We fit out measuring rooms for press-tool and prototype-vehicle shops, and we need a machine for one customer's site, with more sites to follow. It is a hand-driven, dual horizontal-arm layout and measuring machine with its own reference plate.

1. Volume: 10 machines a year. Later sites may want another plate length without new permanent tooling.
2. Work: up to 4,000 mm long, 1,500 mm wide and 1,600 mm high, measured from both sides down to the plate. Each arm must reach past the middle.
3. The plate bears 490 kN (50 t) of spread load. Its top is no more than 350 mm above the floor, which is out of level by up to 15 mm.
4. Space: a bay of 7 × 7 m with 3.0 m of headroom, arms drawn back included. The crane lifts 12 t, which is also the limit for the whole machine.
5. Tools: up to 1 kg each, on 12 mm shanks, and 5 V touch probes with M8 threads.
6. Readings in steps of 0.01 mm or finer, true to 0.2 mm in any metre with the touch probe.
7. One person moves each axis with no more than 40 N at the hand. An arm stays at the height where it is left, with any tool, and no single suspension failure may drop it.
8. A unit pushed into the end of its travel at 0.4 m/s stops unharmed.
9. One side reads out at the machine. The other feeds the customer's PC counter card (5 V, RS-422) through one 19-pin M16 plug. Mains is 220 V.
10. Indoor workshop with iron and clay dust.
11. Price aim: 110,000 US dollars ex works.
12. The maker is a general machine builder with machining, large-bed milling and grinding, fabrication, sheet work, finishing and electronics assembly. Foundries, forges, moulders, extruders, printing bureaus and catalogue suppliers are within reach.

# The design

**What the work asks of the layout**

Work 1,500 wide, touched on both flanks, needs two arms that draw back clear of it and still cross the middle. A bridge would do that too, but it blocks the crane and needs headroom above 1,600 of work. I use two identical units on the long edges of one plate, one turned by 180°, so every pattern and jig serves twice.

The plate is 3,000 × 5,500, with each column 200 inside its edge. The arm travels 1,400. Drawn back, the level probe's tip is 850 from the middle, so 1,700 lies free between the two. Run out, the swivel stands 480 past the middle. Because the units are turned, their arms are offset in opposite directions, and they share 4,457 of length out of 4,747 of travel each.

**The plate**

Granite at the same 225 depth weighs 3 × 5.5 × 0.225 × 2.9 = 10.8 t, so the crane would allow it. But I want a lip that rollers can pull up against, and a stone lip chips. Grey iron it is: a 55 slab on 40 ribs at 730 × 540. The spread load is 0.03 MPa, and a 500 strip between ribs sees 0.03 × 500² / (2 × 55²) = 1.2 MPa. Were it all on the largest work's 4 × 1.5 m, it would be 0.082 MPa, and a rib over the 1,080 between levellers would see about 60 × 1,080² / (8 × 424,000) = 21 MPa. Twenty-six M24 levellers share work and machine: (490 + 103) / 26 = 23 kN each, or 65 MPa in the thread. If the eight inner ones bore it all, 74 kN would make 210 MPa; class 8.8, which must be ordered, yields at 660. From their nominal setting they raise by 22 and lower by 11.

A foam pattern suits ten plates a year whose length may change. The grooves are cast full and milled. After roughing the casting is stress relieved, then finished and ground.

**Travel along the edge**

Air pads would glide better, but they want clean air and a clean plate, and the price aim doesn't carry them. Long profile rails need ground seats of their own. I run ball bearings on the plate itself: four 6204 carriers on top, and three 6200 guide rollers in a channel lined with hardened strip. The two rollers on the outer wall are 435 apart and the ball can be 1,918 from the channel, so 0.01 of waviness becomes 0.044 at the ball. That is why the strips are ground once bonded, in the set-up that grinds the top.

A unit weighs about 330 kg. A push of some 250 N at the arm's top height would lift one side of it. Two aprons therefore hang beside the edge. Each has a roller under the lip against tipping inward, and a catch screw 0.5 off the plate's wall against tipping outward. At 0.4 m/s the unit brings 0.5 × 330 × 0.4² = 26 J to a 50 J absorber.

**Column, balance and stays**

Running the arm out by 1,400 shifts 17 kg and adds 233 N m to the column. With the carriage at the top, the 140 × 8 tube alone (12.3 million mm⁴) would drop the ball by 233,000 × 1,785 / (206,000 × 12.3 million) × 1,850 = 0.30 mm. A fatter column makes carriage and counterweight grow with it. Two slim stays in the arm's plane add up to 2 × 257 × 189² = 18 million mm⁴ and bring the drop toward 0.12; a third braces the back.

The flange is welded on, the column stress relieved, and only then is the foot milled and ground. An error of 0.01 across its 280 would lean the 2,040 column by 0.07.

A spring balancer changes force over 1,600 of lift; a weight doesn't. A 120 square bar of 428, about 47 kg, hangs inside the tube. Two 2.5 ropes of 3.6 kN carry it, and either alone holds 3,600 / 461 = 7.8 times the load. Four trim plates of 0.27 kg come off as a tool goes on.

**The arm**

In aluminium the tool's sag would be three times that in steel. The steel tube with its tracks has about 0.49 million mm⁴, so 1 kg at the swivel, 1,624 beyond the front rollers with the rear ones 296 behind, lowers it by 10 × 1,624² × 1,920 / (3 × 206,000 × 490,000) = 0.17 mm. The arm's own sag is about 0.8 by estimate. A tensioned M10 rod inside, pushed off line by a screw, bows the arm up against it.

Column and arm carry hardened 100Cr6 angles at their corners, since bearing rings would mark mild steel. They are bonded on milled seats and then ground. Each head has sixteen roller stations, eight of them eccentric, so play is set out without scraping. Milled from solid, a column head would start as 250 × 250 × 386, or 65 kg of aluminium; I have both heads sand cast with 1° of draft and machine only ends, flats, seats and bores. The arm head is separate, so four jack screws can square it before a shim takes their load.

**Moving it by hand**

A rack collects dust and doesn't yield in a collision. I use a 30 mm friction wheel on every axis, 94 mm a turn. Disc springs give 630 N, and a rocking pin or sleeve turns that into 400 N at the wheel: at a friction of 0.1 it pulls 40 N. Travel needs 330 × 9.81 × 0.003 = 10 N of rolling plus about 7 N of felt drag. The arm needs 10 to 20 N and the lift 20 to 40 N by estimate, so the lift has the least in hand. Both rollers beside each head's wheel are rigid eccentrics set last, so the spring's force goes to the wheel. Brass-padded screws clamp each axis.

**Reading and cables**

Magnetic tape read at 0.005 costs less than glass and bears dust. It has no reference marks, so counts are zeroed by probing. The probe lead runs inside the arm and hangs from its tail to a coil; a conduit loops from carriage to a post on the outer stay. The left unit carries the counter, a bent sheet case with PA12 bezels sintered from powder, which need no mould at ten sets a year. The right unit ends in the 19-pin socket.

**Building and servicing**

All that is reached from below goes into the base before it stands on the plate. Then come column, weight, carriage, top plate and ropes, and then the arm. In the heads the springs go in first and seat the wheels; the eccentrics follow, locked through holes in the covers. The heads' felts are slit, so they change with the head in place. An M8 screw hangs the weight while ropes are changed.

**Check against the brief**

- Plate length: met; pattern, strips and tape are cut to length.
- Work size: met, with 4,457 shared length, 1,700 between probes, and 1,780 under a downward probe. The bare probe stops 180 above the plate; the 200 extension reaches it.
- Load and floor: strength met, with 21 MPa in the ribs, where even weak grey iron bears 100, and at most 74 kN a leveller; flatness under 50 t to be tested. Top at 300, met. Levelling range 33, met.
- Space and mass: met as it stands, about 5.95 × 5.7 m, 2.58 m high and 10.5 t. Lowering a column over its guide bars takes about 4.5 m of height, so the units must be built up before delivery.
- Tools: met, 1 kg, 12 mm shank, M8.
- Steps: met, 0.005. Truth of 0.2 mm in a metre: to be tested. Arm sag and column rock both change with reach, and the bow can't cancel them at every reach. This is the weakest point: the height error must be mapped over the reach, and if it passes 0.2, counter and PC must correct for it or arm and column be stiffened.
- Hand force: to be tested, the lift first. If that takes the full 40 N its wheel slips, and the felts' grip or the wheel's load must change.
- Balance: to be tested; both sides come to about 47 kg by estimate, and the trim plates follow the tool in steps of 0.27 kg.
- Suspension: missed in part. A broken rope is covered, but both ropes share the lug, the pulleys and their block, and a failure there is not. An arm could fall on someone, so before release the carriage must get a catch that grips the column when the ropes' pull is lost, proved in a drop test and with the counterweight matched to it. The model doesn't have this catch yet, and its counterweight is still the one without it.
- End stop: energy met, 26 of 50 J; how the tall column pitches on its rollers is to be tested.
- PC plug: one 19-pin M16 socket carries the 15 lines and the screens; the card's pin order is still to be asked of the buyer. Mains: met, 220 V through a switched and fused inlet. Readout: to be tested; the counter's program isn't part of this design, and the right side has no display of its own.
- Dust: to be tested. Felts sweep the carriers' tracks and close both heads, but the guide channel has none and must get wipers ahead of its rollers.
- Price: not costed, so the 110,000 dollars aren't shown; parts and hours must be summed first. Rollers on the plate, magnetic tape, hand drive and two identical units serve it.

design.py (build123d, millimetres) builds the pieces and their assembly, and ends with product, the parts list, where each made piece names the folder of its shop programs. Part 1 of 4:

FILE: design.py
"""Dual horizontal-arm layout and measuring machine, driven by hand.

Two like units run along the edges of an iron plate; the right one is turned by 180 degrees.
A unit's frame has z on the column, +x toward the plate's middle and the arm on the -y side.
"""

import math
from collections import defaultdict, namedtuple
from functools import cache

from build123d import *


# Plate
PLATE_W, PLATE_L, PLATE_TOP = 3000, 5500, 300
LIP_H, LIP_OUT, WALL_H, PAD_H = 68, 40, 195, 225
SLAB, PLATE_WALL, RIB = 55, 42, 40
RIBS_X, RIBS_Y = (-1095, -365, 365, 1095), tuple(540 * k for k in range(-4, 5))
WINDOWS_X, WINDOW_W, WINDOW_FLOOR, WINDOW_D = (-730, 0, 730), 130, 175, 95
WINDOWS_Y = (-1890, -810, 810, 1890)
PAD_W, JACK_IN, JACK_BOSS = 190, 32, 56
INNER_JACKS = [(x, y) for x in RIBS_X[1:3] for y in (-1620, -540, 540, 1620)]  # turned from the side with a long spanner
GROOVES_X, GROOVE_W, GROOVE_D = (-870, -290, 290, 870), 10, 8
LINES_Y, LINE_W, LINE_D = tuple(916 * k + 458 for k in range(-3, 3)), 3, 0.4
CHANNEL_X, CHANNEL_W, CHANNEL_D = 1370, 50, 20
STRIP_T, STRIP_H = 2, 18  # the hardened lining of the channels: one length a wall, ground in place
RACE_X = 1456.5  # a ground strip along each side wall, under its windows
STOP_X, STOP_Y, STOP_D, STOP_H, STOP_CORE = 1437, 2720, 28, 32, 20
FOOT_D, FOOT_H, FOOT_SEAT = 120, 30, 26
DRAFT = 1  # on all sand castings but the cap
LEAN = math.tan(math.radians(DRAFT))

COLUMN_X = 1300
POSE = {"left": (-500, 1140, 1198, 45), "right": (-380, 1345, 898, 45)}

# Rollers, pins and friction drives, the same on all axes
ROLLER_D, ROLLER_BORE, ROLLER_W = 30, 10, 9  # bearing 6200
CARRIER_D, CARRIER_BORE, CARRIER_W = 47, 20, 14  # bearing 6204
SMALL_D, SMALL_BORE, SMALL_W = 22, 10, 6  # bearing 6900
PIN_D, PIN_L, PIN_HEAD, PIN_HEAD_H, ECCENTRIC = 14, 54, 17, 3, 0.75
PIN_SLOT_W, PIN_SLOT_D = 2, 2
PRESS, PIN_PRESS, SLIP = 0.02, 0.04, 0.03
SMALL_SEAT, ROLLER_SEAT = SMALL_D - PRESS / 2, ROLLER_D - PRESS  # K7 and N7 bores that grip an outer ring
WHEEL_HUB, WHEEL_HUB_L, NOSE_D, DRIVE_IN, DRIVE_OUT, DRIVE_HOLE = 20, 7, 12.5, 9, 54, 17
KNOB_NOSE, KNOB_NECK, KNOB_BORE_L, KNOB_SCREW, SHAFT_FLAT = 6, 28, 22, 13, 0.5
KNOBS = {"X": (36, 14, 20), "Y": (50, 12, 20), "Z": (45, 66, 25)}  # grip's diameter, neck's length, grip's length
PAD_D, PAD_L, CLAMP_STUD, CLAMP_GAP = 8.4, 23, 30, 3
CLAMP_SEAT = PAD_L + CLAMP_STUD - CLAMP_GAP
BUFFER_D, BUFFER_H, BUFFER_STUD = 20, 25, 18
DAMPER_D, DAMPER_PITCH, DAMPER_IN, DAMPER_OUT, DAMPER_STROKE, DAMPER_CAP, DAMPER_UP, DAMPER_FREE = 20, 1.5, 65, 10, 25, (16, 10), 17, 45  # shock absorbers at the ends of the travel
DAMPER_REACH = DAMPER_OUT + DAMPER_STROKE + DAMPER_CAP[1]
DISC_D, DISC_BORE, DISC_T, DISC_FREE, DISC_FITTED, DISCS = 12.5, 6.2, 0.7, 1, 0.79, 6  # disc springs DIN 2093 A, 630 N as fitted
PLUNGER_D, PLUNGER_H, PLUNGER_STEM, PLUNGER_SCREW = 13.9, 5, (6, 7.4), 16  # the screw goes home on the stem, then back a sixth of a turn
THRUST_D, THRUST_T = 12, 3  # a washer between discs and screw; the stem guides it and all six discs while they are still slack
ROCK, ROCK_LAND, ROCK_GROOVE, PIN_PUSH, SLEEVE_PUSH = 0.4, 4, 0.5, 16, 19  # a sprung pin or sleeve rocks on a short land; its lever makes 400 N of the springs' 630
SLEEVE_D, SLEEVE_FLANGE, SLEEVE_LIP = 28, (32, 4), 2
PEG_D, PEG_CORE, PEG_H = 20, 10, 18
TAPE_W, TAPE_T, READ_GAP, READ_SIZE, READ_UP = 10, 1.7, 1, (22, 12, 30), 2
READ_SCREWS, BRACKET_SCREWS, BRACKET_SLOT, BRACKET_T = ((15, 11), (15, 27)), ((45, 17), (45, 28)), 7.5, 2
BRACKET_FOOT, BRACKET_WEB = (26, 52, 35), ((52, 8), (22, 33), (9, 33), (9, 6), (26, 6))

# Base
BASE_GAP, BASE_H = 5, 60
BASE_Z = PLATE_TOP + BASE_GAP
DECK = BASE_Z + BASE_H
BASE_OUT, BASE_IN, BASE_FRONT, BASE_BACK, BASE_CLIP = -290, 250, -340, 240, (150, 110)
BASE_POCKET_D, BASE_POCKET_R = 42, 12
BASE_POCKETS = [(-268, -190, -170, -35), (-172, -85, -195, -70), (-268, -150, 34, 74), (-130, -85, 62, 140), (-68, 30, -235, -70), (46, 135, -235, -70),
                (-28, 95, -318, -251), (-68, 30, 70, 140), (46, 135, 70, 175), (150, 228, -116, -40), (-12, 82, -54, 12), (-82, -28, -12, 54)]
BASE_CLAMP_HOLES, BASE_CLAMP_SINK = ((45, -25), (-52, 25)), 21  # for holding it on the mill
CARRIERS = ((-188, -240), (-188, 140), (195, -170), (195, 75))  # the outer two run at the plate's very edge
CARRIER_POCKET, AXLE_L, AXLE_END, AXLE_SCREW, AXLE_SLOT = (28, 58, 46), 72, 19.9, 27, 90
AXLE_Z = CARRIER_D / 2 - BASE_GAP
AXLE_SEAT = AXLE_Z + AXLE_END / 2
WIPER, WIPER_T, WIPER_SEAT, WIPER_LEAD = (24, 8), 8, 2.2, 40  # squeezed a tenth, the four drag 7 N; the friction wheel pulls 40
WIPERS = [(x, y + math.copysign(WIPER_LEAD, y)) for x, y in CARRIERS]
CHANNEL_U = COLUMN_X - CHANNEL_X
EDGE_U = COLUMN_X - PLATE_W / 2
GUIDE_OUTER, GUIDE_INNER = CHANNEL_U - (CHANNEL_W - ROLLER_D) / 2, CHANNEL_U + (CHANNEL_W - ROLLER_D) / 2
GUIDE_Z, GUIDE_SCREW_Z, GUIDE_SCREW_L = PLATE_TOP - 1, 33, 20
X_DRIVE, X_FIXED, X_ECCENTRICS = (GUIDE_INNER, -305), (GUIDE_OUTER, 170), ((GUIDE_OUTER, -265), (GUIDE_INNER, 205))  # the brake draws the two outer rollers against their wall
BASE_FLAT_IN, FRONT_FLAT, BACK_FLAT = 2.5, (BASE_OUT, -110), (-165, -20)
APRONS_Y = [y for x, y in CARRIERS if x < 0]  # each hold-down roller lies under a carrier
APRON_IN, APRON_L, APRON_H, APRON_SCREW_X, APRON_SCREWS_Y, APRON_CLAMP_Z, BRAKE_STUD = EDGE_U - 7, 110, 205, -230, (-35, 35), 245, 60
APRON_OUT, HOLD_U, HOLD_Z = EDGE_U - CLAMP_SEAT, EDGE_U + 10, PLATE_TOP - LIP_H - ROLLER_D / 2
CATCH_L, CATCH_GAP, CATCH_Z = 120, 0.5, 115  # a screw in each apron meets the plate's wall if the unit is pushed over outward
OUTLET_Z, OUTLET_SOCKETS = 170, (-32, 0, 32)
EXTENSION_L, EXTENSION_AT, DECK_CLIP_AT = 200, (210, 35), (-262, -150)  # the probe's extension stands in the deck until the plate or low work is probed
STAND_D, STAND_BORE, STAND_L, STAND_SEAT, STAND_LOCK, LOCK_STUD, ANVIL_L, ANVIL_GAP = 30, 16, 460, 30.2, 60, 12, 10, 0.05
STAND_FLANGE, STAND_FLANGE_T, STAND_BOSS, STAND_BOSS_H, STAND_SCREWS = 64, 10, 38, 14, 26
STAND_TOP = DECK + STAND_FLANGE_T + STAND_L

# Column
COLUMN, COLUMN_TUBE, COLUMN_WALL, COLUMN_R, COLUMN_TRACK, COLUMN_L = 150, 140, 8, 10, 25, 2040
TRACK_FROM, COLUMN_TRACK_L = 20, 2000
COLUMN_SEAT, SEAT_FROM, SEAT_PLAY, SEAT_R, TAPE_SEAT = 68, 12, 0.5, 4, 16  # the milled seats of tracks and tape, from the tube's middle
FLANGE, FLANGE_T, FLANGE_CLIP = (280, 190), 20, 25
FLANGE_BOLTS, FLANGE_DOWELS = [(x, y) for x in (-115, 115) for y in (-32, 32)], ((-115, 0), (115, 0))
COLUMN_Z = DECK + FLANGE_T
CROWN_Z, CROWN_T = COLUMN_Z + COLUMN_L, 20
Z_BUFFERS = ((100, 72), (-100, -72))
COLUMN_RIM, CROWN_SCREW_AT, CROWN_SINK = (COLUMN_TUBE - COLUMN_WALL) / 2, 45, 6
CROWN_SCREWS = [p for s in (-1, 1) for t in (-1, 1) for p in ((s * COLUMN_RIM, t * CROWN_SCREW_AT), (t * CROWN_SCREW_AT, s * COLUMN_RIM))]
CROWN_DOWELS = [(0, s * COLUMN_RIM) for s in (-1, 1)]
CROWN_WINDOW, ROPE_HOLE = (-142, -COLUMN_SEAT, -38, 10), 30  # the read head and its cable rise into the window, whose inner wall bears the tape's end
COLUMN_TAPE_L = COLUMN_L - TRACK_FROM + CROWN_T
HANG_AT, WEIGHT_GAP = (-35, 35), 15  # an M8 screw hangs the weight on the top plate while the ropes are changed
BARS, BAR_D, BAR_SUNK, BAR_SHORT, BAR_POINT = ((40, 40), (-40, -40)), 11.5, 12, 3, 2  # bonded in the base, and free to slide in the top plate
BAR_L = CROWN_Z + CROWN_T - BAR_SHORT - DECK + BAR_SUNK
WEIGHT, WEIGHT_R, WEIGHT_L, BUSH_BORE, BUSH_D, BUSH_L = 120, 6, 428, 12, 18, 20  # the bushes run loose on the bars, which only keep the weight from swinging
ROPE_Y, ROPE_D, ROPES_X, GROOVES_AT = -135, 2.5, (-6, 6), (-4.5, 4.5)  # two 7 x 19 ropes of 3.6 kN; either alone bears the carriage eight times
TERMINAL_STUD, TERMINAL_H, TERMINAL_OUT, NUT_M5 = 36, 30, (12, 22), 4.7  # the stud stands so far out of the lug and of the weight
PULLEY_PITCH, PULLEY_D, PULLEY_W, PULLEY_UP, PULLEY_GROOVE = 64, 68, 15, 65, 2.7
PULLEYS_Y = (ROPE_Y + PULLEY_PITCH / 2, -PULLEY_PITCH / 2)
KEEPER_UP, KEEPER_L, KEEPER_IN = PULLEY_UP + PULLEY_D / 2 + 3, 30, 12  # a pin over each pulley keeps slack ropes in their grooves
BLOCK, BLOCK_SCREWS = (ROLLER_W / 2 + 5, ROLLER_W / 2 + PIN_L, -117, -16, 110), ((34, -56), (34, -79))
CAP_H, CAP_EAVES, CAP_RIDGE, CAP_WALL, CAP_UP, CAP_DRAFT, CAP_R = 150, 90, 68, 5, 3, 2, 9
CAP_W, CAP_D, CAP_FACE, CAP_END = 200, 130, 86, 42  # from the middle
HOOD_ROOT, HOOD_END, HOOD_D, HOOD_H = 60, 38, 200, (125, 85)
CAP_SLOT, CAP_SLOT_H, CAP_SCREW_X, CAP_SCREW_Z, CAP_PLAY = 20, 122, 70, 13, 2

# Stays and cable post
STAY, STAY_WALL, STAY_R, STAY_FOOT, STAY_RISE, STAY_LEAN, PLUG_T = 35, 2, 3, 210, 1930, 1.25, 20
STAY_SHIFT = STAY_RISE * math.tan(math.radians(STAY_LEAN))
STAY_TOP, STAY_L = STAY_FOOT - STAY_SHIFT, STAY_RISE / math.cos(math.radians(STAY_LEAN))
STAY_TURNS, STUD_L = (0, 90, 180), 160
POST_OUT, POST_FROM, POST_L, POST_MITRE, RUNGS, POST_CLIPS = 100, 8, 910, 35, (95, 425, 755), (870, 120)

# The two heads of the carriage: z along the travel, y the way they leave the sand
Head = namedtuple("Head", "guide track collar length waist waist_r low high drive")
ARM, ARM_TUBE, ARM_WALL, ARM_R, ARM_TRACK, ARM_L = 60, 54, 3, 4, 17, 1850
ARM_SEAT = 26  # of tracks and tape, from the tube's middle
COLUMN_HEAD = Head(COLUMN / 2, (COLUMN - COLUMN_TRACK) / 2, 125, 386, (105, 105), 36, (62, 74), (72, 90), 1)
ARM_HEAD = Head(ARM / 2, (ARM - ARM_TRACK) / 2, 85, 376, (62, 68), 22, (61, 69), (61, 69), -1)
COLLAR_R, HEAD_WALL, COVER_T, NOSE_COVER_T, COVER_SCREW_IN = 25, 8, 2, 3, 17
FELT_T, FELT_SEAT, FELT_GRIP, FELT_SLIT = 3, 2.5, 0.5, 1
TIERS, NEST_D, NEST_OUT, NEST_PLAY, ROOM_FROM, LOCK_OUT, FELT_OUT = (20, 40), 57, 34, 3, 68, 20, 13
Z_LOW, Z_HIGH = COLUMN_Z + BUFFER_H + COVER_T, CROWN_Z - BUFFER_H - COVER_T - COLUMN_HEAD.length
ARM_Y, ARM_UP, ARM_SHIFT = -195, 138, 8
SEAT_W, SEAT_Z = 120, (15, 258)
JOINT_BOLTS, JOINT_JACKS = ([(x, z) for x in (-33, 33) for z in (-up, up)] for up in (88, 108))  # the jacks square the arm to the travel, and a shim then takes their load
ARM_BACK, ARM_MIDDLE = -COLUMN_HEAD.collar - ARM_Y, ARM_HEAD.length / 2 - ARM_SHIFT
EAR_W, EAR_H, EAR_T = 96, 118, 18
Z_CLAMP_UP, Y_CLAMP_AT, CLAMP_BOSS = 280, 287, 34
WEB_T, WEB_L = 10, 70
LUG, LUG_UP, LUG_SCREWS = (70, 24, 86), 18, ((-22, 38), (22, 38))
LUG_WINDOW, LUG_WINDOW_R = (-14, 14, 50, 74), 3  # room for the nuts that set the ropes to one length
TRIM, TRIM_T, TRIMS, TRIM_AT, TRIM_STUDS, TRIM_STUD_L = (90, 76), 5, 4, (-27, 125), (-25, 25), 45  # plates of 0.27 kg; as many come off as a tool weighs
BOX, BOX_ROOM, BOX_R, BOX_FLOOR, BOX_AT = (130, 44, 40), (106, 36), 6.5, 5, (-103.5, 46, 225)
BOX_FLAT, BOX_SCREWS, STRIP_SCREWS, BOX_GLANDS, GLAND_UP = (18, 86, 152, 298), ((-44, -13), (44, 13)), (-32, 32), (-34, 0, 34), 24
COIL_AT, COIL_R, COIL_TURNS, CONDUIT_DROP = (-215, -70, 90), 15, 7, 345  # the coil of the probe's lead pays out as the arm goes back
LEAD_SAG = {"left": 500, "right": 375}  # the loop of the probe's lead, under the arm
WAYS, WAY_PITCH = 12, 8  # of the terminal strip: 5 V, ground, eight scale lines, the probe and the screens
LID_SCREWS = [(x, y) for x in (-59, 59) for y in (-16, 16)]

# Arm and probe head
TAIL_PEG, NOSE_PEG = 88, 20
ROD_Y, SAG_AT, RIVET_HOLE, LEAD_Y, LEAD_D = 2, 340, 9, 15, 5
SPIGOT, NOSE_SPIGOT_L, NOSE_FLANGE, NECK, NECK_L, REGISTER, SOCKET_AT, SOCKET_FLAT = ARM_TUBE - 2 * ARM_WALL - 0.1, 35, 10, 42, 75, (20, 4), 50, 19
TAIL, TAIL_T, TAIL_SPIGOT_L, TAIL_WELL, TAIL_LEAD_Y = 56, 8, 16, (24, 12), -17
CUBE, CUBE_L, CUBE_BORE, CUBE_SEAT, CUBE_SIDE, CUBE_DOWEL = 50, 58, 12, 12, 20, (15.5, 0)
LOCK_IN, SHANK_FLAT, SHANK_FLAT_L, SHANK_STUD, CUBE_SCREW = 10, 5, 8, 25, 16  # each socket has a screw, so far behind its mouth, that bears on the shank's flat
HOLDER_D, SHANK_L, HOLDER_ROOT, PIVOT, HOLDER_L, JOURNAL = 30, 18, 4, 18, 29, 10
MOUNT_T, MOUNT_D, MOUNT_L = 14, 22, 20
PROBE_D, PROBE_L, STYLUS_L = 13, 28, 20
PROBE_SWING, SWIVEL_WASHER, JOURNAL_FLATS, WASHER_PLAY = 105, 3, 8, 0.2  # the washer is keyed, so the probe can't turn its own clamp screw

# Counter and its support
CASE, CASE_R, CASE_T, CASE_TURN, CASE_TILT = (280, 210, 135), 14, 1.5, 65, 5
BEZEL_RIM, BEZEL_L, BEZEL_WALL, GUSSET, PANEL, PANEL_T, PANEL_SUNK = 8, 22, 9.5, 16, (268, 123), 2, 3
PANEL_SCREWS = [(x, y) for x in (-127, 127) for y in (-54.5, 54.5)]
SHELL_SCREWS = [(x, y) for x in (-95, 95) for y in (-90, 90)]
VENTS, VENT = [(-50, s * y) for s in (-1, 1) for y in (30, 38, 46)], (110, 3)  # in the rear panel
WINDOW, WINDOW_AT, FILTER_LAP = (102, 86), -65, 3
ROWS, AXIS_KEY_X, KEY, KEY_H = (30, 0, -30), 6, 16, 16
KEYPAD = [(x, y) for y in (33, 11, -11, -33) for x in (38, 60, 82, 104)]
DISPLAY_BOARD, DISPLAY_SCREWS = (244, 96), [(x, y) for x in (-6, 118) for y in (-44, 44)] + [(-118, -44), (-118, 44)]
COUNT_BOARD, COUNT_AT, COUNT_SCREWS = (150, 100), (40, 0), [(x, y) for x in (-70, 70) for y in (-45, 45)]
COUNT_PLUGS, DISPLAY_PLUG = {"supply": (-62, 10), "trunk": (45, 42), "travel": (10, 42), "serial": (-35, 42), "display": (-20, -42)}, (24, -43)
BOARD_T, STANDOFF = 1.6, 12
SUPPLY_AT, EARTH_AT, REAR_EARTH, FRONT_EARTH, EARTH_D, WASHER_T = (-90, -10), (-50, 65), (45, -30), (-65, 51), 4, 0.8
INLET_X, CASE_SOCKETS, SOCKET_HOLE = 95, (-90, -50, -10), 16.2
TRAY, TRAY_T, TRAY_AT, TRAY_SCREWS = (110, 150), 5, (45, 10), [(x, y) for x in (-45, 45) for y in (-65, 65)]
FOOT_BAR, FOOT_BAR_AT, FOOT_BAR_SCREWS = (175, 15, 40), (-255, BASE_Z + 21), (0, 70)
STRUT, STRUT_WALL, STRUT_R, STRUT_L, STRUT_LEAN, STRUT_AT, STRUT_PLATE = (70, 40), 3, 5, 490, 17, (-318, 315), (80, 48)
CASE_NECK, CASE_NECK_L = 36, 125
GROMMET_LOW, GROMMET_UP, GROMMET_HOLE = 90, 440, 20  # the counter's cables rise inside the strut, clear of the arm

# The bought mains inlet
INLET_W = 31  # overall width
INLET_H = 51.5  # overall height
INLET_CORE = 31  # width of the flange without its screw lugs
INLET_T = 3  # flange thickness
INLET_CUT_W = 27.5  # cut-out width
INLET_CUT_H = 47.5  # cut-out height
INLET_CUT_R = 2  # largest corner radius of the cut-out
INLET_SCREWS = []  # screws from the middle, along x; none if it snaps in
INLET_SCREW = 3.4  # screw hole, countersunk for M3
INLET_CLIPS = [-1, 1]  # sides with a snap, -1 and 1; none if it is screwed
INLET_PANEL = 2  # panel thickness (snap-in: exact, screwed: the most)
INLET_INLET_Y = -13.5  # middle of the inlet from the middle of the cut-out
INLET_FUSE_Y = [0.3]  # middle of the fuse drawer; none without a fuse
INLET_SWITCH_Y = 14  # middle of the switch
INLET_TILT = 9  # the rocker's tilt to either side
INLET_BEHIND = 24  # depth of the body behind the panel's outside
INLET_TAB = 4.8  # tab width, 0.8 thick
INLET_TAB_L = 8  # tab length

# The bought power supply
SUPPLY_L = 78  # length
SUPPLY_W = 51  # width
SUPPLY_H = 28  # height
SUPPLY_HOLES = [[-27.5, 0], [27.5, 0]]  # threaded holes in the base, x and y
SUPPLY_THREAD = 3  # their thread
SUPPLY_SCREW_IN = 2  # how deep a screw may enter the base
SUPPLY_ENDS = 5  # screw terminals
SUPPLY_PITCH = 7.62  # terminals, centre to centre
SUPPLY_STEP = 14  # length of the terminals' end
SUPPLY_VENTS = [6, 4]  # ventilation holes along and across
SUPPLY_VENT_X = -7.0  # middle of the ventilation holes
SUPPLY_FAN = []  # fan diameter; none if it cools by itself

# The bought ring terminal
RING_HOLE = 4.3  # hole in the ring
RING_B = 8.5  # ring's outer diameter
RING_T = 0.8  # ring thickness
RING_F = 7.8  # from the stud's axis to the sleeve
RING_H = 10.5  # sleeve length
RING_BARREL = 4.0  # barrel's outer diameter; its bore is BARREL - 2 T
RING_BARRELL = 4.8  # barrel length
RING_SLEEVE = 4.9  # sleeve diameter before crimping

# The bought rivet nut
RIVET_D = 6  # thread
RIVET_BODY = 8.9  # body diameter
RIVET_HEAD = 9.9  # head diameter
RIVET_HT = 0.6  # head thickness
RIVET_L = 14.5  # whole length before setting
RIVET_TL = 6.5  # threaded length, at the far end
RIVET_NECK = 7.2  # bore of the thin-walled neck

# Checking equipment that stands on the plate
BEAM, BEAM_AT, BEAM_FLANGE, BEAM_WEB, BEAM_HOLE, BEAM_HOLES = (1460, 90, 250), (-48, -690), 52, 24, 76, 515
GRANITE, TABLE, TABLE_AT, TABLE_LEG, TABLE_RAIL_Z = (860, 600, 160), (630, 460, 610), (-20, 1760), 60, 150

LOW, HIGH = (Align.CENTER, Align.CENTER, Align.MIN), (Align.CENTER, Align.CENTER, Align.MAX)
UP, DOWN = (0, 0, 1), (0, 0, -1)
PITCH = {3: 0.5, 4: 0.7, 5: 0.8, 6: 1, 8: 1.25, 10: 1.5, 12: 1.75, 16: 2, 20: 2.5, 24: 3}
CLEAR = {3: 3.4, 4: 4.5, 5: 5.5, 6: 6.6, 8: 9, 10: 11, 12: 13.5, 16: 17.5, 20: 22}
LEAD_IN = 0.5
EDGE_BREAK, BASE_BREAK, PANEL_BREAK, APRON_R = 0.5, 1, 0.3, 1  # on the cut edges that a hand meets


# Holes: one list a piece, which both the model and the machine programs read

Bore = namedtuple("Bore", "kind at out d depth pilot pilot_depth pitch edge", defaults=[0])


def drilled(at, out, d, depth):
    return Bore("drill", Vector(at), Vector(out), d, depth, 0, 0, 0)


def counterbored(at, out, d, depth, edge=0):
    return Bore("flat", Vector(at), Vector(out), d, depth, 0, 0, 0, edge)


def countersunk(at, out, d, depth):
    """For a screw of ISO 10642."""
    return Bore("sink", Vector(at), Vector(out), 2.25 * d, 0, CLEAR[d], depth, 0)


def reamed(at, out, d, depth, beyond=2):
    return Bore("ream", Vector(at), Vector(out), d, depth, d - 0.3, depth + beyond, 0)


def tapped(at, out, d, depth, pilot_depth=None, pitch=None):
    pitch = pitch or PITCH[d]
    return Bore("tap", Vector(at), Vector(out), d, depth, round(d - pitch + 0.01, 1), pilot_depth or depth + 2.5 * pitch, pitch)


def facing(at, way, across=None):
    return Location(Plane(at, x_dir=across, z_dir=way))


@cache
def cutter(kind, d, depth, pilot, pilot_depth, edge):
    """The room of one hole, from its mouth at z = 0 down."""
    wall = [(d / 2, 0), (d / 2, -depth)]
    if kind == "ream":
        wall = [(d / 2 + LEAD_IN, 0), (d / 2, -LEAD_IN), (d / 2, -depth)]
    if kind == "sink":
        wall = [(d / 2, 0)]
    if edge:  # its chamfer runs on past the mouth, which may lie in a drafted face
        wall = [(d / 2 + 2 * edge, edge), (d / 2, -edge), (d / 2, -depth)]
    if pilot_depth > depth:
        wall += [(pilot / 2, (pilot - d) / 2 if kind == "sink" else -depth), (pilot / 2, -pilot_depth)]
    with BuildPart(mode=Mode.PRIVATE) as room:
        revolve(outline([(0, edge), *wall, (0, wall[-1][1])], plane=Plane.XZ), Axis.Z)
    return room.part.solid()


def sink(holes):
    """Cuts the holes into the part that is being built."""
    if holes:
        add([facing(h.at, h.out) * cutter(h.kind, h.d, h.depth, h.pilot, h.pilot_depth, h.edge) for h in holes], mode=Mode.SUBTRACT)


def threads(holes):
    return [{"male": False, "d": h.d, "pitch": h.pitch, "from": tuple(h.at), "to": tuple(h.at - h.out * h.depth)} for h in holes if h.kind == "tap"]


def end_faces(part, axis=Axis.Z):
    """The lowest and the highest face along the axis."""
    faces = part.faces().filter_by(axis).sort_by(axis)
    return faces[0], faces[-1]


def rims(*faces):
    return [edge for face in faces for edge in face.outer_wire().edges()]


def block(x0, x1, y0, y1, z0, z1, mode=Mode.ADD):
    with Locations((x0, y0, z0)):
        Box(x1 - x0, y1 - y0, z1 - z0, align=Align.MIN, mode=mode)


def oblong(x0, x1, y0, y1, r=0, plane=Plane.XY):
    with BuildSketch(plane) as shape:
        with Locations(((x0 + x1) / 2, (y0 + y1) / 2)):
            RectangleRounded(x1 - x0, y1 - y0, r) if r else Rectangle(x1 - x0, y1 - y0)
    return shape.sketch


def outline(points, r=0, plane=Plane.XY):
    with BuildSketch(plane) as shape:
        Polygon(*points, align=None)
        if r:
            fillet(shape.vertices(), r)
    return shape.sketch


def turned(profile, holes=()):
    """A piece of the profile (radius, z), turned about z."""
    with BuildPart() as piece:
        revolve(outline(profile, plane=Plane.XZ), Axis.Z)
        sink(holes)
    return piece.part


def ring(d, bore, z0, z1, edge=0):
    with BuildPart() as piece:
        with BuildSketch(Plane.XY.offset(z0)):
            Circle(d / 2)
            if bore:
                Circle(bore / 2, mode=Mode.SUBTRACT)
        extrude(amount=z1 - z0)
        if edge:
            chamfer(piece.edges().filter_by(GeomType.CIRCLE), edge)
    return piece.part


def box_tube(w, h, wall, r, length, mitres=(0, 0), holes=()):
    """A tube along z from 0; a mitre moves its end by the tangent times x."""
    with BuildPart() as tube:
        with BuildSketch(Plane.XY.offset(-w)):
            RectangleRounded(w, h, r)
            RectangleRounded(w - 2 * wall, h - 2 * wall, r - wall, mode=Mode.SUBTRACT)
        extrude(amount=length + 2 * w)
        for z, mitre, keep in zip((0, length), mitres, (Keep.TOP, Keep.BOTTOM)):
            split(bisect_by=Plane((0, 0, z), z_dir=(-math.tan(math.radians(mitre)), 0, 1)), keep=keep)
        sink(holes)
    return tube.part


def flat_piece(shape, t, holes=(), drillings=()):
    """Sheet or plate on z = 0, with cut holes (x, y, d)."""
    with BuildPart() as piece:
        extrude(shape, t, dir=UP)
        sink([drilled((x, y, t), UP, d, t) for x, y, d in holes] + list(drillings))
    return piece.part


# The plate: z = 0 is its top

WALL_X, WALL_Y = PLATE_W / 2 - LIP_OUT, PLATE_L / 2 - LIP_OUT
WINDOWS = [Location((x, s * WALL_Y, 0), (0, 0, 90 * s)) for x in WINDOWS_X for s in (-1, 1)] + [Location((s * WALL_X, y, 0), (0, 0, 90 - 90 * s)) for y in WINDOWS_Y for s in (-1, 1)]
CORNER_JACKS = [(s * (WALL_X - JACK_IN), t * (WALL_Y - JACK_IN)) for s in (-1, 1) for t in (-1, 1)]
WINDOW_JACKS = [tuple((w * Pos(-JACK_IN, 0, 0)).position)[:2] for w in WINDOWS]
JACKS = CORNER_JACKS + WINDOW_JACKS + INNER_JACKS
STOPS = [(s * STOP_X, t * STOP_Y) for s in (-1, 1) for t in (-1, 1)]
PLATE_HOLES = [tapped((x, y, -PAD_H), DOWN, 24, 57, 65) for x, y in JACKS] + [tapped((x, y, 0), UP, 8, 20) for x, y in STOPS]
PLATE_SLOTS = [(x, GROOVE_W, GROOVE_D) for x in GROOVES_X] + [(s * CHANNEL_X, CHANNEL_W + 2 * STRIP_T, CHANNEL_D) for s in (-1, 1)]


def plate_cell(x0, x1, y0, y1):
    with BuildPart() as cell:
        extrude(oblong(x0 + RIB / 2, x1 - RIB / 2, y0 + RIB / 2, y1 - RIB / 2, 25, Plane.XY.offset(-WALL_H)), WALL_H - SLAB, taper=DRAFT)
        fillet(cell.edges().group_by(Axis.Z)[-1], 10)
    return cell.part


def plate_pad(points):
    with BuildPart() as pad:
        extrude(outline(points), PAD_H, dir=DOWN, taper=DRAFT)
        extrude(oblong(-WALL_X, WALL_X, -WALL_Y, WALL_Y, 12), -PAD_H, taper=DRAFT, mode=Mode.INTERSECT)
    return pad.part


@cache
def plate_frame():
    """Slab, walls, ribs and pads, without the lip and the windows."""
    xs = (-WALL_X + PLATE_WALL - RIB / 2, *RIBS_X, WALL_X - PLATE_WALL + RIB / 2)
    ys = (-WALL_Y + PLATE_WALL - RIB / 2, *RIBS_Y, WALL_Y - PLATE_WALL + RIB / 2)
    behind = [(10, -PAD_W / 2), (10, PAD_W / 2), (-WINDOW_D - RIB, PAD_W / 2), (-WINDOW_D - RIB, -PAD_W / 2)]
    corner = [(-10, -10), (PAD_W, -10), (PAD_W, PLATE_WALL + 10), (90, PLATE_WALL + 10), (PLATE_WALL + 10, 90), (PLATE_WALL + 10, PAD_W), (-10, PAD_W)]
    pads = [[tuple((w * Pos(u, v, 0)).position)[:2] for u, v in behind] for w in WINDOWS]
    pads += [[(s * (WALL_X - u), t * (WALL_Y - v)) for u, v in corner] for s in (-1, 1) for t in (-1, 1)]
    with BuildPart() as frame:
        extrude(oblong(-WALL_X, WALL_X, -WALL_Y, WALL_Y, 12), -WALL_H, taper=DRAFT)
        with Locations(*INNER_JACKS):
            bosses = Cone(JACK_BOSS / 2, JACK_BOSS / 2 + PAD_H * LEAN, PAD_H, align=HIGH, mode=Mode.PRIVATE)
        add([plate_cell(x0, x1, y0, y1) for x0, x1 in zip(xs, xs[1:]) for y0, y1 in zip(ys, ys[1:])], mode=Mode.SUBTRACT)
        add([bosses, *map(plate_pad, pads)])
    return frame.part


def plate_slot(x, w, d):
    """A groove or channel, with its edges broken along the top and at both ends."""
    with BuildPart() as slot:
        flank = [(0, w / 2 + EDGE_BREAK), (-EDGE_BREAK, w / 2), (-d, w / 2)]
        extrude(outline([(z, x + s * u) for s in (1, -1) for z, u in flank[::s]], plane=Plane.ZX), PLATE_L / 2, both=True)
        with BuildSketch(Plane((x, 0, -d))):
            with GridLocations(w, PLATE_L, 2, 2):
                RegularPolygon(EDGE_BREAK, 4)
        extrude(amount=d)
        with BuildSketch(Plane.YZ.offset(x)):
            with Locations((-PLATE_L / 2, -d), (PLATE_L / 2, -d)):
                RegularPolygon(EDGE_BREAK, 4)
        extrude(amount=w / 2, both=True)
    return slot.part


def plate_window(beyond):
    with BuildPart() as window:
        extrude(oblong(-WINDOW_W / 2, WINDOW_W / 2, -WINDOW_FLOOR, -LIP_H, 6, Plane.YZ.offset(-WINDOW_D)), WINDOW_D + beyond)
    return window.part


def make_plate():
    with BuildPart() as plate:
        add(plate_frame())
        with BuildSketch():
            Rectangle(PLATE_W, PLATE_L)
            Rectangle(2 * WALL_X - PLATE_WALL, 2 * WALL_Y - PLATE_WALL, mode=Mode.SUBTRACT)
        extrude(amount=-LIP_H)
        chamfer(ShapeList(rims(*end_faces(plate, Axis.X), *end_faces(plate, Axis.Y))).filter_by(Plane.XY), EDGE_BREAK)
        with BuildSketch():
            with GridLocations(PLATE_W, PLATE_L, 2, 2):
                RegularPolygon(EDGE_BREAK, 4)
        extrude(amount=-LIP_H, mode=Mode.SUBTRACT)
        with Locations(*WINDOWS):
            add(plate_window(0), mode=Mode.SUBTRACT)
        add([plate_slot(*slot) for slot in PLATE_SLOTS], mode=Mode.SUBTRACT)
        for s in (-1, 1):
            block(*sorted((s * RACE_X, s * PLATE_W / 2)), -PLATE_L / 2, PLATE_L / 2, -PAD_H, -WINDOW_FLOOR, Mode.SUBTRACT)
        with BuildSketch():
            with Locations(*[(0, y) for y in LINES_Y]):
                Rectangle(2 * GROOVES_X[-1], LINE_W)
        extrude(amount=-LINE_D, taper=45, mode=Mode.SUBTRACT)
        sink(PLATE_HOLES)
    return plate.part


FOOT_PROFILE = [(0, 0), (FOOT_D / 2 - 1, 0), (FOOT_D / 2, 1), (FOOT_D / 2, 12), (32, FOOT_H), (22, FOOT_H), (22, FOOT_SEAT), (0, FOOT_SEAT)]
STOP_PROFILE = [(4.5, 0), (STOP_CORE / 2 - 1, 0), (STOP_CORE / 2, 1), (STOP_CORE / 2, STOP_H - 1), (STOP_CORE / 2 - 1, STOP_H), (7, STOP_H), (7, STOP_H - 9), (4.5, STOP_H - 9)]


def make_guide_strip():
    with BuildPart() as strip:
        Box(STRIP_T, PLATE_L, STRIP_H, align=LOW)
    return strip.part


def make_leveller_foot():
    return turned(FOOT_PROFILE)


def make_end_post():
    return turned(STOP_PROFILE)


def make_post_sleeve():
    return ring(STOP_D, STOP_CORE, 0, STOP_H - 1)


# Pins and drives: z = 0 is the roller's outer face, and +z leads out of the housing

def pin_profile(body, seat):
    top = PIN_L + PIN_HEAD_H
    return [(0, -ROLLER_W), (seat / 2 - 0.5, -ROLLER_W), (seat / 2, 0.5 - ROLLER_W), (seat / 2, 0), (body / 2 - 0.5, 0), (body / 2, 0.5), (body / 2, PIN_L),
            (PIN_HEAD / 2, PIN_L), (PIN_HEAD / 2, top - 0.5), (PIN_HEAD / 2 - 0.5, top), (0, top)]


ROLLER_PIN_PROFILE = pin_profile(PIN_D + PIN_PRESS, ROLLER_BORE + PRESS / 2)
ECCENTRIC_PROFILE = [(0, 0)] + pin_profile(PIN_D - SLIP, ROLLER_BORE)[4:]
ECCENTRIC_SEAT = ROLLER_PIN_PROFILE[:4] + [(0, 0)]
WHEEL_FROM = -ROLLER_W - WHEEL_HUB_L
WHEEL_PROFILE = [(SMALL_BORE / 2, WHEEL_FROM), (WHEEL_HUB / 2, WHEEL_FROM), (WHEEL_HUB / 2, -ROLLER_W), (ROLLER_D / 2 - 0.5, -ROLLER_W), (ROLLER_D / 2, 0.5 - ROLLER_W), (ROLLER_D / 2, -0.5),
                 (ROLLER_D / 2 - 0.5, 0), (NOSE_D / 2, 0), (NOSE_D / 2, DRIVE_IN), (SMALL_BORE / 2, DRIVE_IN)]
WHEEL_SCREW = WHEEL_FROM + WHEEL_HUB_L / 2
WHEEL_HOLES = [tapped((WHEEL_HUB / 2, 0, WHEEL_SCREW), (1, 0, 0), 4, 7, 9)]
KNOB_HOLES = [tapped((KNOB_NECK / 2, 0, KNOB_SCREW), (1, 0, 0), 5, 11, 13)]
X_DRIVE_OUT = STAND_TOP - GUIDE_Z
AXLE_PROFILE = [(0, -AXLE_L / 2), (AXLE_END / 2 - 1, -AXLE_L / 2), (AXLE_END / 2, 1 - AXLE_L / 2), (AXLE_END / 2, -CARRIER_W / 2 - 3), (12.5, -CARRIER_W / 2 - 3), (12.5, -CARRIER_W / 2),
                (CARRIER_BORE / 2 + PRESS / 4, -CARRIER_W / 2), (CARRIER_BORE / 2 + PRESS / 4, CARRIER_W / 2), (AXLE_END / 2, CARRIER_W / 2 + 1), (AXLE_END / 2, AXLE_L / 2 - 1), (AXLE_END / 2 - 1, AXLE_L / 2), (0, AXLE_L / 2)]
AXLE_GRIP = 3  # the screws' seats, from the axis
AXLE_HOLES = [h for z in (-AXLE_SCREW, AXLE_SCREW) for h in (counterbored((AXLE_END / 2, 0, z), (1, 0, 0), 11, AXLE_END / 2 - AXLE_GRIP), drilled((AXLE_END / 2, 0, z), (1, 0, 0), CLEAR[6], AXLE_END))]
PAD_PROFILE = [(0, 0), (PAD_D / 2 - 0.5, 0), (PAD_D / 2, 0.5), (PAD_D / 2, PAD_L - 0.5), (PAD_D / 2 - 0.5, PAD_L), (0, PAD_L)]
SPACER_PROFILE = [(8, DRIVE_IN + SMALL_W), (SMALL_D / 2 - 0.1, DRIVE_IN + SMALL_W), (SMALL_D / 2 - 0.1, DRIVE_OUT - SMALL_W), (8, DRIVE_OUT - SMALL_W)]
SPRUNG_BODY, SPRUNG_ROOT = PIN_D / 2 - ROCK, PIN_D / 2 - ROCK - ROCK_GROOVE
SPRUNG_GROOVE = (PIN_PUSH - PLUNGER_D / 2 - 0.1, PIN_PUSH + PLUNGER_D / 2 + 0.1)  # the plunger lies in it, and keeps the pin from wandering
SPRUNG_PROFILE = ROLLER_PIN_PROFILE[:4] + [(SPRUNG_BODY, 0), (SPRUNG_BODY, PIN_L - ROCK_LAND - 1), ((PIN_D - SLIP) / 2, PIN_L - ROCK_LAND)] + ECCENTRIC_PROFILE[3:]
SLEEVE_TOP, SLEEVE_BODY = DECK - GUIDE_Z - 0.1, SLEEVE_D / 2 - ROCK
SLEEVE_NECK = DECK - GUIDE_Z - SLEEVE_FLANGE[1]
SLEEVE_PROFILE = [(DRIVE_HOLE / 2, DRIVE_IN - SLEEVE_LIP), (SLEEVE_BODY - 0.5, DRIVE_IN - SLEEVE_LIP), (SLEEVE_BODY, DRIVE_IN - SLEEVE_LIP + 0.5), (SLEEVE_BODY, SLEEVE_NECK - ROCK_LAND - 1),
                  ((SLEEVE_D - SLIP) / 2, SLEEVE_NECK - ROCK_LAND), ((SLEEVE_D - SLIP) / 2, SLEEVE_NECK), (SLEEVE_FLANGE[0] / 2, SLEEVE_NECK), (SLEEVE_FLANGE[0] / 2, SLEEVE_TOP),
                  (SMALL_SEAT / 2 + 0.5, SLEEVE_TOP), (SMALL_SEAT / 2, SLEEVE_TOP - 0.5), (SMALL_SEAT / 2, DRIVE_IN), (DRIVE_HOLE / 2, DRIVE_IN)]
PLUNGER_L, STACK_TOP = PLUNGER_H + PLUNGER_STEM[1], PLUNGER_H + DISCS * DISC_FITTED
PLUNGER_PROFILE = [(0, 0), (PLUNGER_D / 2 - 0.3, 0), (PLUNGER_D / 2, 0.3), (PLUNGER_D / 2, PLUNGER_H), (PLUNGER_STEM[0] / 2, PLUNGER_H), (PLUNGER_STEM[0] / 2, PLUNGER_L), (0, PLUNGER_L)]


def make_roller_pin():
    return turned(ROLLER_PIN_PROFILE)


def make_eccentric_pin():
    with BuildPart() as pin:
        add(turned(ECCENTRIC_PROFILE))
        with Locations((ECCENTRIC, 0, 0)):
            add(turned(ECCENTRIC_SEAT))
        with Locations((0, 0, PIN_L + PIN_HEAD_H)):
            Box(PIN_HEAD, PIN_SLOT_W, PIN_SLOT_D, align=HIGH, mode=Mode.SUBTRACT)
    return pin.part


def make_sprung_pin():
    with BuildPart() as pin:
        add(turned(SPRUNG_PROFILE))
        add(ring(2 * PIN_D, 2 * SPRUNG_ROOT, *SPRUNG_GROOVE), mode=Mode.SUBTRACT)
    return pin.part


def make_drive_sleeve():
    return turned(SLEEVE_PROFILE)


def make_spring_plunger():
    return turned(PLUNGER_PROFILE)


def make_carrier_axle():
    return turned(AXLE_PROFILE, AXLE_HOLES)


def make_drive_wheel():
    return turned(WHEEL_PROFILE, WHEEL_HOLES)


def make_bearing_spacer():
    return turned(SPACER_PROFILE)


def shaft_flats(out):
    return [(WHEEL_FROM, WHEEL_FROM + WHEEL_HUB_L), (out + KNOB_SCREW - 5, out + KNOB_BORE_L - 1)]


def drive_shaft(out):
    with BuildPart() as shaft:
        add(ring(SMALL_BORE - PRESS, 0, WHEEL_FROM, out + KNOB_BORE_L - 1))
        for z0, z1 in shaft_flats(out):
            block(SMALL_BORE / 2 - SHAFT_FLAT, SMALL_BORE, -5, 5, z0, z1, Mode.SUBTRACT)
    return shaft.part


def make_drive_shaft():
    return drive_shaft(DRIVE_OUT)


def make_travel_shaft():
    return drive_shaft(X_DRIVE_OUT)


def knob_profile(axis):
    d, neck, grip = KNOBS[axis]
    z = KNOB_NOSE + neck
    return [(SMALL_BORE / 2, 0), (NOSE_D / 2, 0), (NOSE_D / 2, KNOB_NOSE), (KNOB_NECK / 2, KNOB_NOSE), (KNOB_NECK / 2, z), (d / 2 - 2, z), (d / 2, z + 2), (d / 2, z + grip - 3), (d / 2 - 3, z + grip),
            (0, z + grip), (0, KNOB_BORE_L + 2), (SMALL_BORE / 2 - 0.15, KNOB_BORE_L + 2), (SMALL_BORE / 2 - 0.15, KNOB_BORE_L), (SMALL_BORE / 2, KNOB_BORE_L)]


def make_travel_knob():
    return turned(knob_profile("X"), KNOB_HOLES)


def make_arm_knob():
    return turned(knob_profile("Y"), KNOB_HOLES)


def make_lift_knob():
    return turned(knob_profile("Z"), KNOB_HOLES)


def make_clamp_pad():
    return turned(PAD_PROFILE)


def pin_holes(shoulder, out, face, inner):
    """A pin's seat through a wall that lies from inner to face beyond the roller."""
    seat = shoulder + out * PIN_L
    return [counterbored(shoulder + out * face, out, PIN_HEAD + 1, face - PIN_L, EDGE_BREAK), reamed(seat, out, PIN_D, PIN_L - inner + 1, 1)]


def drive_holes(shoulder, out, face, inner):
    at = shoulder + out * face
    return [drilled(at, out, DRIVE_HOLE, face - inner), Bore("seat", at, out, SMALL_SEAT, face - DRIVE_IN, 0, 0, 0)]


def clamp_holes(track, out, inner):
    return [tapped(Vector(track) + Vector(out) * CLAMP_SEAT, out, 10, CLAMP_STUD + 2, CLAMP_SEAT - inner + 1)]


def plunger_hole(spot, mouth):
    """The spot lies where the plunger presses; the thread begins so far behind it."""
    return tapped((spot * Pos(0, 0, mouth)).position, Plane(spot).z_dir, PLUNGER_SCREW, mouth - STACK_TOP + 3, mouth + 2)


def bracket_spots(place):
    return [(place * Pos(x, y, 0)).position for x, y in BRACKET_SCREWS]


def make_head_bracket():
    """x leads away from the tape, and z = 0 is the face that it is screwed to."""
    (x0, x1, y1), y0, t = BRACKET_FOOT, READ_SIZE[1] / 2, BRACKET_T
    with BuildPart() as bracket:
        with BuildSketch(Plane.YZ.offset(x0)) as angle:
            Polygon((y0, 0), (y1, 0), (y1, t), (y0 + t, t), (y0 + t, 3 * t), (y0, 3 * t), align=None)
            fillet(angle.vertices().sort_by_distance((y0, 0, 0))[0], 2 * t)
            fillet(angle.vertices().sort_by_distance((y0 + t, t, 0))[0], t)
        extrude(amount=x1 - x0)
        extrude(outline([(x1, 3 * t), *BRACKET_WEB], plane=Plane.XZ.offset(-y0)), t, dir=(0, 1, 0))
        with BuildSketch():
            with Locations(*BRACKET_SCREWS):
                SlotOverall(BRACKET_SLOT, CLEAR[4])  # sets the gap to the tape
        extrude(amount=t, mode=Mode.SUBTRACT)
        sink([drilled((x, y0 + t, z), (0, 1, 0), CLEAR[3], t) for x, z in READ_SCREWS])
    return bracket.part


# The base: z = 0 is its underside

BASE_OUTLINE = [(BASE_OUT, BASE_FRONT), (BASE_IN - BASE_CLIP[0], BASE_FRONT), (BASE_IN, BASE_FRONT + BASE_CLIP[1]), (BASE_IN, BASE_BACK - BASE_CLIP[1]), (BASE_IN - BASE_CLIP[0], BASE_BACK), (BASE_OUT, BASE_BACK)]
STAY_FEET = [tuple((Rot(0, 0, a) * Pos(STAY_FOOT, 0, 0)).position)[:2] for a in STAY_TURNS]
STAND_SPOTS = [(STAND_SCREWS * math.cos(math.radians(a)), STAND_SCREWS * math.sin(math.radians(a))) for a in (0, 120, 240)]
X_READER = facing((CHANNEL_U, BASE_BACK - BASE_FLAT_IN, PLATE_TOP - CHANNEL_D + TAPE_T), (0, 1, 0), UP)
X_DAMPERS = [facing((COLUMN_X - STOP_X, y - s * BASE_FLAT_IN, DAMPER_UP), (0, s, 0)) for y, s in ((BASE_FRONT, -1), (BASE_BACK, 1))]
X_SPRING, X_SPRING_MOUTH = facing((X_DRIVE[0] - SLEEVE_BODY, X_DRIVE[1], GUIDE_Z + SLEEVE_PUSH - BASE_Z), (-1, 0, 0)), 28
APRON_SCREWS = [(APRON_SCREW_X, y + v) for y in APRONS_Y for v in APRON_SCREWS_Y]
STAY_BOLT_SUNK, APRON_BOLT_SUNK = 27, 11

def base_holes():
    top, below, up = lambda x, y: (x, y, BASE_H), GUIDE_Z - BASE_Z, Vector(UP)
    holes = [tapped(top(*p), UP, 16, 32) for p in FLANGE_BOLTS] + [reamed(top(*p), UP, 10, 16) for p in FLANGE_DOWELS]
    holes += [counterbored(top(*p), UP, BAR_D + 0.1, BAR_SUNK) for p in BARS] + [countersunk(top(*p), UP, 6, BASE_H)._replace(d=BASE_CLAMP_SINK) for p in BASE_CLAMP_HOLES]
    holes += [tapped(top(X_DRIVE[0] + x, X_DRIVE[1] + y), UP, 5, 14) for x, y in STAND_SPOTS] + [tapped(top(*EXTENSION_AT), UP, 8, 8), tapped(top(*DECK_CLIP_AT), UP, 6, 12)]
    holes += [counterbored(top(*X_DRIVE), UP, SLEEVE_FLANGE[0] + 1, SLEEVE_FLANGE[1]), Bore("seat", Vector(top(*X_DRIVE)), up, SLEEVE_D, BASE_H + 0.5, 0, 0, 0)]
    spring = plunger_hole(X_SPRING, X_SPRING_MOUTH)
    holes += [drilled((BASE_OUT, spring.at.Y, spring.at.Z), spring.out, PLUNGER_SCREW + 0.5, spring.at.X - BASE_OUT), spring]
    for p in (X_FIXED, *X_ECCENTRICS):
        holes += pin_holes(Vector(*p, below), up, BASE_H - below, -below)
    for p in APRON_SCREWS:
        holes += [counterbored(top(*p), UP, 18, APRON_BOLT_SUNK, EDGE_BREAK), drilled(top(*p), UP, CLEAR[10], BASE_H)]
    for x, y in STAY_FEET:
        holes += [counterbored((x, y, 0), DOWN, 33, STAY_BOLT_SUNK), drilled((x, y, 0), DOWN, CLEAR[20], BASE_H)]
    holes += [tapped((x + s * AXLE_SCREW, y, AXLE_SEAT), DOWN, 6, 15) for x, y in CARRIERS for s in (-1, 1)]
    for (x, y), face in zip(X_ECCENTRICS, (BASE_FRONT, BASE_BACK)):
        out, reach = (0, math.copysign(1, face), 0), abs(face - y) - PIN_D / 2
        free = reach - GUIDE_SCREW_L
        holes += [drilled((x, face, GUIDE_SCREW_Z), out, CLEAR[6], free), tapped(Vector(x, face, GUIDE_SCREW_Z) - Vector(out) * (free - 1), out, 6, GUIDE_SCREW_L + 3)]
    holes += [tapped(p - Vector(0, 0, BASE_Z), (0, 1, 0), 4, 11) for p in bracket_spots(X_READER)]
    for spot in X_DAMPERS:
        at, out = spot.position, Plane(spot).z_dir
        holes += [drilled(at, out, DAMPER_D + 0.5, DAMPER_FREE), tapped(at - out * DAMPER_FREE, out, DAMPER_D, DAMPER_IN - DAMPER_FREE + 3, pitch=DAMPER_PITCH)]
    return holes + [tapped((FOOT_BAR_AT[0] + x, BASE_FRONT + BASE_FLAT_IN, FOOT_BAR_AT[1] - BASE_Z), (0, -1, 0), 8, 18) for x in FOOT_BAR_SCREWS]


@cache
def base_casting(stock=0):
    underside = Plane.XY.offset(-stock)
    with BuildPart() as casting:
        extrude(outline(BASE_OUTLINE, 5, Plane.XY.offset(BASE_H + stock)), -BASE_H - 2 * stock, taper=DRAFT)
        with BuildPart(mode=Mode.SUBTRACT) as pockets:
            for p in BASE_POCKETS:
                extrude(oblong(*p, BASE_POCKET_R, underside), BASE_POCKET_D + stock, taper=2 * DRAFT)
            fillet(pockets.edges().group_by(Axis.Z)[-1], 6)
        w, l, depth = CARRIER_POCKET
        for x, y in CARRIERS:
            extrude(oblong(x - w / 2, x + w / 2, y - l / 2, y + l / 2, 6, underside), depth + stock, taper=2 * DRAFT, mode=Mode.SUBTRACT)
    return casting.part


def base_slots():
    return [(x - AXLE_SLOT / 2, x + AXLE_SLOT / 2, y - CARRIER_BORE / 2, y + CARRIER_BORE / 2, 8.5) for x, y in CARRIERS]


def base_flats():
    return [(FRONT_FLAT[0] - 10, FRONT_FLAT[1], BASE_FRONT - 20, BASE_FRONT + BASE_FLAT_IN, 8), (*BACK_FLAT, BASE_BACK - BASE_FLAT_IN, BASE_BACK + 20, 8)]


def base_blank():
    with BuildPart() as blank:
        add(base_casting())
        for flat in base_flats():
            extrude(oblong(*flat), BASE_H, mode=Mode.SUBTRACT)
    return blank.part


def make_base():
    with BuildPart() as base:
        add(base_blank())
        chamfer(rims(*end_faces(base)), BASE_BREAK)
        for slot in base_slots():
            extrude(oblong(*slot), AXLE_SEAT, mode=Mode.SUBTRACT)
        with BuildSketch():
            with Locations(*WIPERS):
                SlotOverall(*WIPER)
        extrude(amount=WIPER_SEAT, mode=Mode.SUBTRACT)
        sink(base_holes())
    return base.part


def make_base_wiper():
    with BuildSketch() as shape:
        SlotOverall(*WIPER)
    return flat_piece(shape.sketch, WIPER_T)


OUTLET_BOX = facing((APRON_OUT, 0, OUTLET_Z), (-1, 0, 0), (0, 1, 0))


def apron_holes():
    out, side, free = Vector(-1, 0, 0), Vector(0, 1, 0), (APRON_L - PIN_D) / 2 - GUIDE_SCREW_L
    lock = Vector(APRON_SCREW_X, APRON_L / 2, HOLD_Z)
    holes = clamp_holes((EDGE_U, 0, APRON_CLAMP_Z), out, EDGE_U - APRON_IN) + [tapped((APRON_SCREW_X, y, BASE_Z), UP, 10, 24) for y in APRON_SCREWS_Y]
    holes += pin_holes(Vector(HOLD_U, 0, HOLD_Z), out, HOLD_U - APRON_OUT, HOLD_U - APRON_IN)
    holes += [drilled(lock, side, CLEAR[6], free), tapped(lock - side * (free - 1), side, 6, GUIDE_SCREW_L + 3)]
    holes += [tapped((APRON_OUT, 0, CATCH_Z), out, 12, APRON_IN - APRON_OUT + 4)]
    return holes + [tapped((OUTLET_BOX * Pos(*p)).position, out, 4, 10) for p in BOX_SCREWS]


def apron_shape():
    return oblong(-APRON_L / 2, APRON_L / 2, BASE_Z - APRON_H, BASE_Z, APRON_R, Plane.YZ.offset(APRON_OUT))


def make_apron():
    """Hangs beside the plate's edge with a hold-down roller and a catch screw; the front one takes the brake."""
    with BuildPart() as apron:
        extrude(apron_shape(), APRON_IN - APRON_OUT)
        chamfer(rims(*end_faces(apron, Axis.X)), EDGE_BREAK)
        sink(apron_holes())
    return apron.part


STAND_FOOT_PROFILE = [(7, -3), (SMALL_D / 2 - 0.55, -3), (SMALL_D / 2 - 0.05, -2.5), (SMALL_D / 2 - 0.05, 0), (STAND_FLANGE / 2, 0), (STAND_FLANGE / 2, STAND_FLANGE_T - 1), (STAND_FLANGE / 2 - 1, STAND_FLANGE_T),
                      (STAND_BOSS / 2, STAND_FLANGE_T), (STAND_BOSS / 2, STAND_FLANGE_T + STAND_BOSS_H), (STAND_SEAT / 2 + 0.5, STAND_FLANGE_T + STAND_BOSS_H),
                      (STAND_SEAT / 2, STAND_FLANGE_T + STAND_BOSS_H - 0.5), (STAND_SEAT / 2, STAND_FLANGE_T), (7, STAND_FLANGE_T)]
STAND_FOOT_HOLES = [drilled((x, y, STAND_FLANGE_T), UP, CLEAR[5], STAND_FLANGE_T) for x, y in STAND_SPOTS]
STAND_PROFILE = [(STAND_BORE / 2, 0), (STAND_D / 2, 0), (STAND_D / 2, STAND_L),
                 (SMALL_SEAT / 2 + 0.5, STAND_L), (SMALL_SEAT / 2, STAND_L - 0.5), (SMALL_SEAT / 2, STAND_L - SMALL_W), (STAND_BORE / 2, STAND_L - SMALL_W)]
STAND_HOLES = [tapped((s * STAND_D / 2, 0, STAND_L - STAND_LOCK), (s, 0, 0), 6, 10, 13) for s in (-1, 1)]


def make_stand_foot():
    return turned(STAND_FOOT_PROFILE, STAND_FOOT_HOLES)


def make_drive_stand():
    return turned(STAND_PROFILE, STAND_HOLES)


# Column, stays and counterweight

FLANGE_HOLES = [reamed((x, y, FLANGE_T), UP, 10, FLANGE_T) for x, y in FLANGE_DOWELS] + [tapped((x, y, FLANGE_T), UP, 6, FLANGE_T + 2) for x, y in Z_BUFFERS]
COLUMN_HOLES = [tapped((x, y, COLUMN_L), UP, 5, 19) for x, y in CROWN_SCREWS] + [reamed((x, y, COLUMN_L), UP, 4, 8, 0) for x, y in CROWN_DOWELS]
CAP_SCREWS = [((s * CAP_SCREW_X, t * CAP_D), (0, t, 0)) for s in (-1, 1) for t in (-1, 1)] + [((0, HOOD_D), (0, 1, 0))]
CAP_SKIN = CAP_WALL + CAP_PLAY
WEIGHT_HOLES = [h for x, y in BARS for z, out in ((0, DOWN), (WEIGHT_L, UP)) for h in (drilled((x, y, z), out, BUSH_D - 0.3, WEIGHT_L / 2 + 1), reamed((x, y, z), out, BUSH_D, BUSH_L + 1))]
WEIGHT_HOLES += [tapped((*HANG_AT, WEIGHT_L), UP, 8, 20)] + [tapped((x, 0, WEIGHT_L), UP, 5, 17) for x in ROPES_X]
PULLEY_ROOT = PULLEY_PITCH / 2 - ROPE_D / 2
PULLEY_PROFILE = [(13, -PULLEY_W / 2), (PULLEY_D / 2, -PULLEY_W / 2), (PULLEY_D / 2, PULLEY_W / 2), (ROLLER_SEAT / 2 + 0.5, PULLEY_W / 2), (ROLLER_SEAT / 2, PULLEY_W / 2 - 0.5), (ROLLER_SEAT / 2, -ROLLER_W / 2), (13, -ROLLER_W / 2)]
BLOCK_HOLES = [reamed((BLOCK[1], y, PULLEY_UP), (1, 0, 0), PIN_D, BLOCK[1] - BLOCK[0]) for y in PULLEYS_Y] + [drilled((x, y, BLOCK[4]), UP, CLEAR[8], BLOCK[4]) for x, y in BLOCK_SCREWS]
BLOCK_HOLES += [reamed((BLOCK[0], y, KEEPER_UP), (-1, 0, 0), 4, KEEPER_IN + 1) for y in PULLEYS_Y]
PLUG_HOLES = [tapped((0, 0, PLUG_T), UP, 20, PLUG_T + 5)]
POST_HOLES = [drilled((0, -STAY / 2, z), (0, -1, 0), RIVET_HOLE, STAY_WALL + 1) for z in POST_CLIPS]


def make_column_flange():
    with BuildSketch() as shape:
        Rectangle(*FLANGE)
        chamfer(shape.vertices(), FLANGE_CLIP)
        RectangleRounded(COLUMN_TUBE - 2 * COLUMN_WALL, COLUMN_TUBE - 2 * COLUMN_WALL, COLUMN_R - COLUMN_WALL, mode=Mode.SUBTRACT)
    with BuildPart() as flange:
        add(flat_piece(shape.sketch, FLANGE_T, [(x, y, CLEAR[16]) for x, y in FLANGE_BOLTS], FLANGE_HOLES))
        chamfer(rims(end_faces(flange)[1]), EDGE_BREAK)
    return flange.part


def tube_seats(tube, track_from, start, end, tape_side):
    """Each seat's outline on one of a tube's four sides: (way out, sketch). Two take tracks on each side, and one the tape."""
    found = []
    for out in (Vector(1, 0), Vector(0, 1), Vector(-1, 0), Vector(0, -1)):
        side, inner = Plane(out * tube / 2, x_dir=UP, z_dir=out), track_from - SEAT_PLAY
        bands = [(inner, tube / 2 + SEAT_R), (-tube / 2 - SEAT_R, -inner)] + [(-TAPE_SEAT / 2, TAPE_SEAT / 2)] * (out.X == tape_side)
        found += [(out, oblong(start, end, *band, SEAT_R, side)) for band in bands]
    return found


def guide_tube(tube, wall, r, length, seat, seats, holes):
    with BuildPart() as piece:
        add(box_tube(tube, tube, wall, r, length, holes=holes))
        for out, shape in seats:
            extrude(shape, tube / 2 - seat, dir=-out, mode=Mode.SUBTRACT)
    return piece.part


def column_seats():
    return tube_seats(COLUMN_TUBE, COLUMN / 2 - COLUMN_TRACK, SEAT_FROM, COLUMN_L + 2 * SEAT_R, -1)


def make_column_tube():
    return guide_tube(COLUMN_TUBE, COLUMN_WALL, COLUMN_R, COLUMN_L, COLUMN_SEAT, column_seats(), COLUMN_HOLES)


def track(leg, t, length):
    """A hardened angle whose outer corner lies on z."""
    with BuildPart() as angle:
        extrude(outline([(0, 0), (leg, 0), (leg, t), (t, t), (t, leg), (0, leg)]), length)
    return angle.part
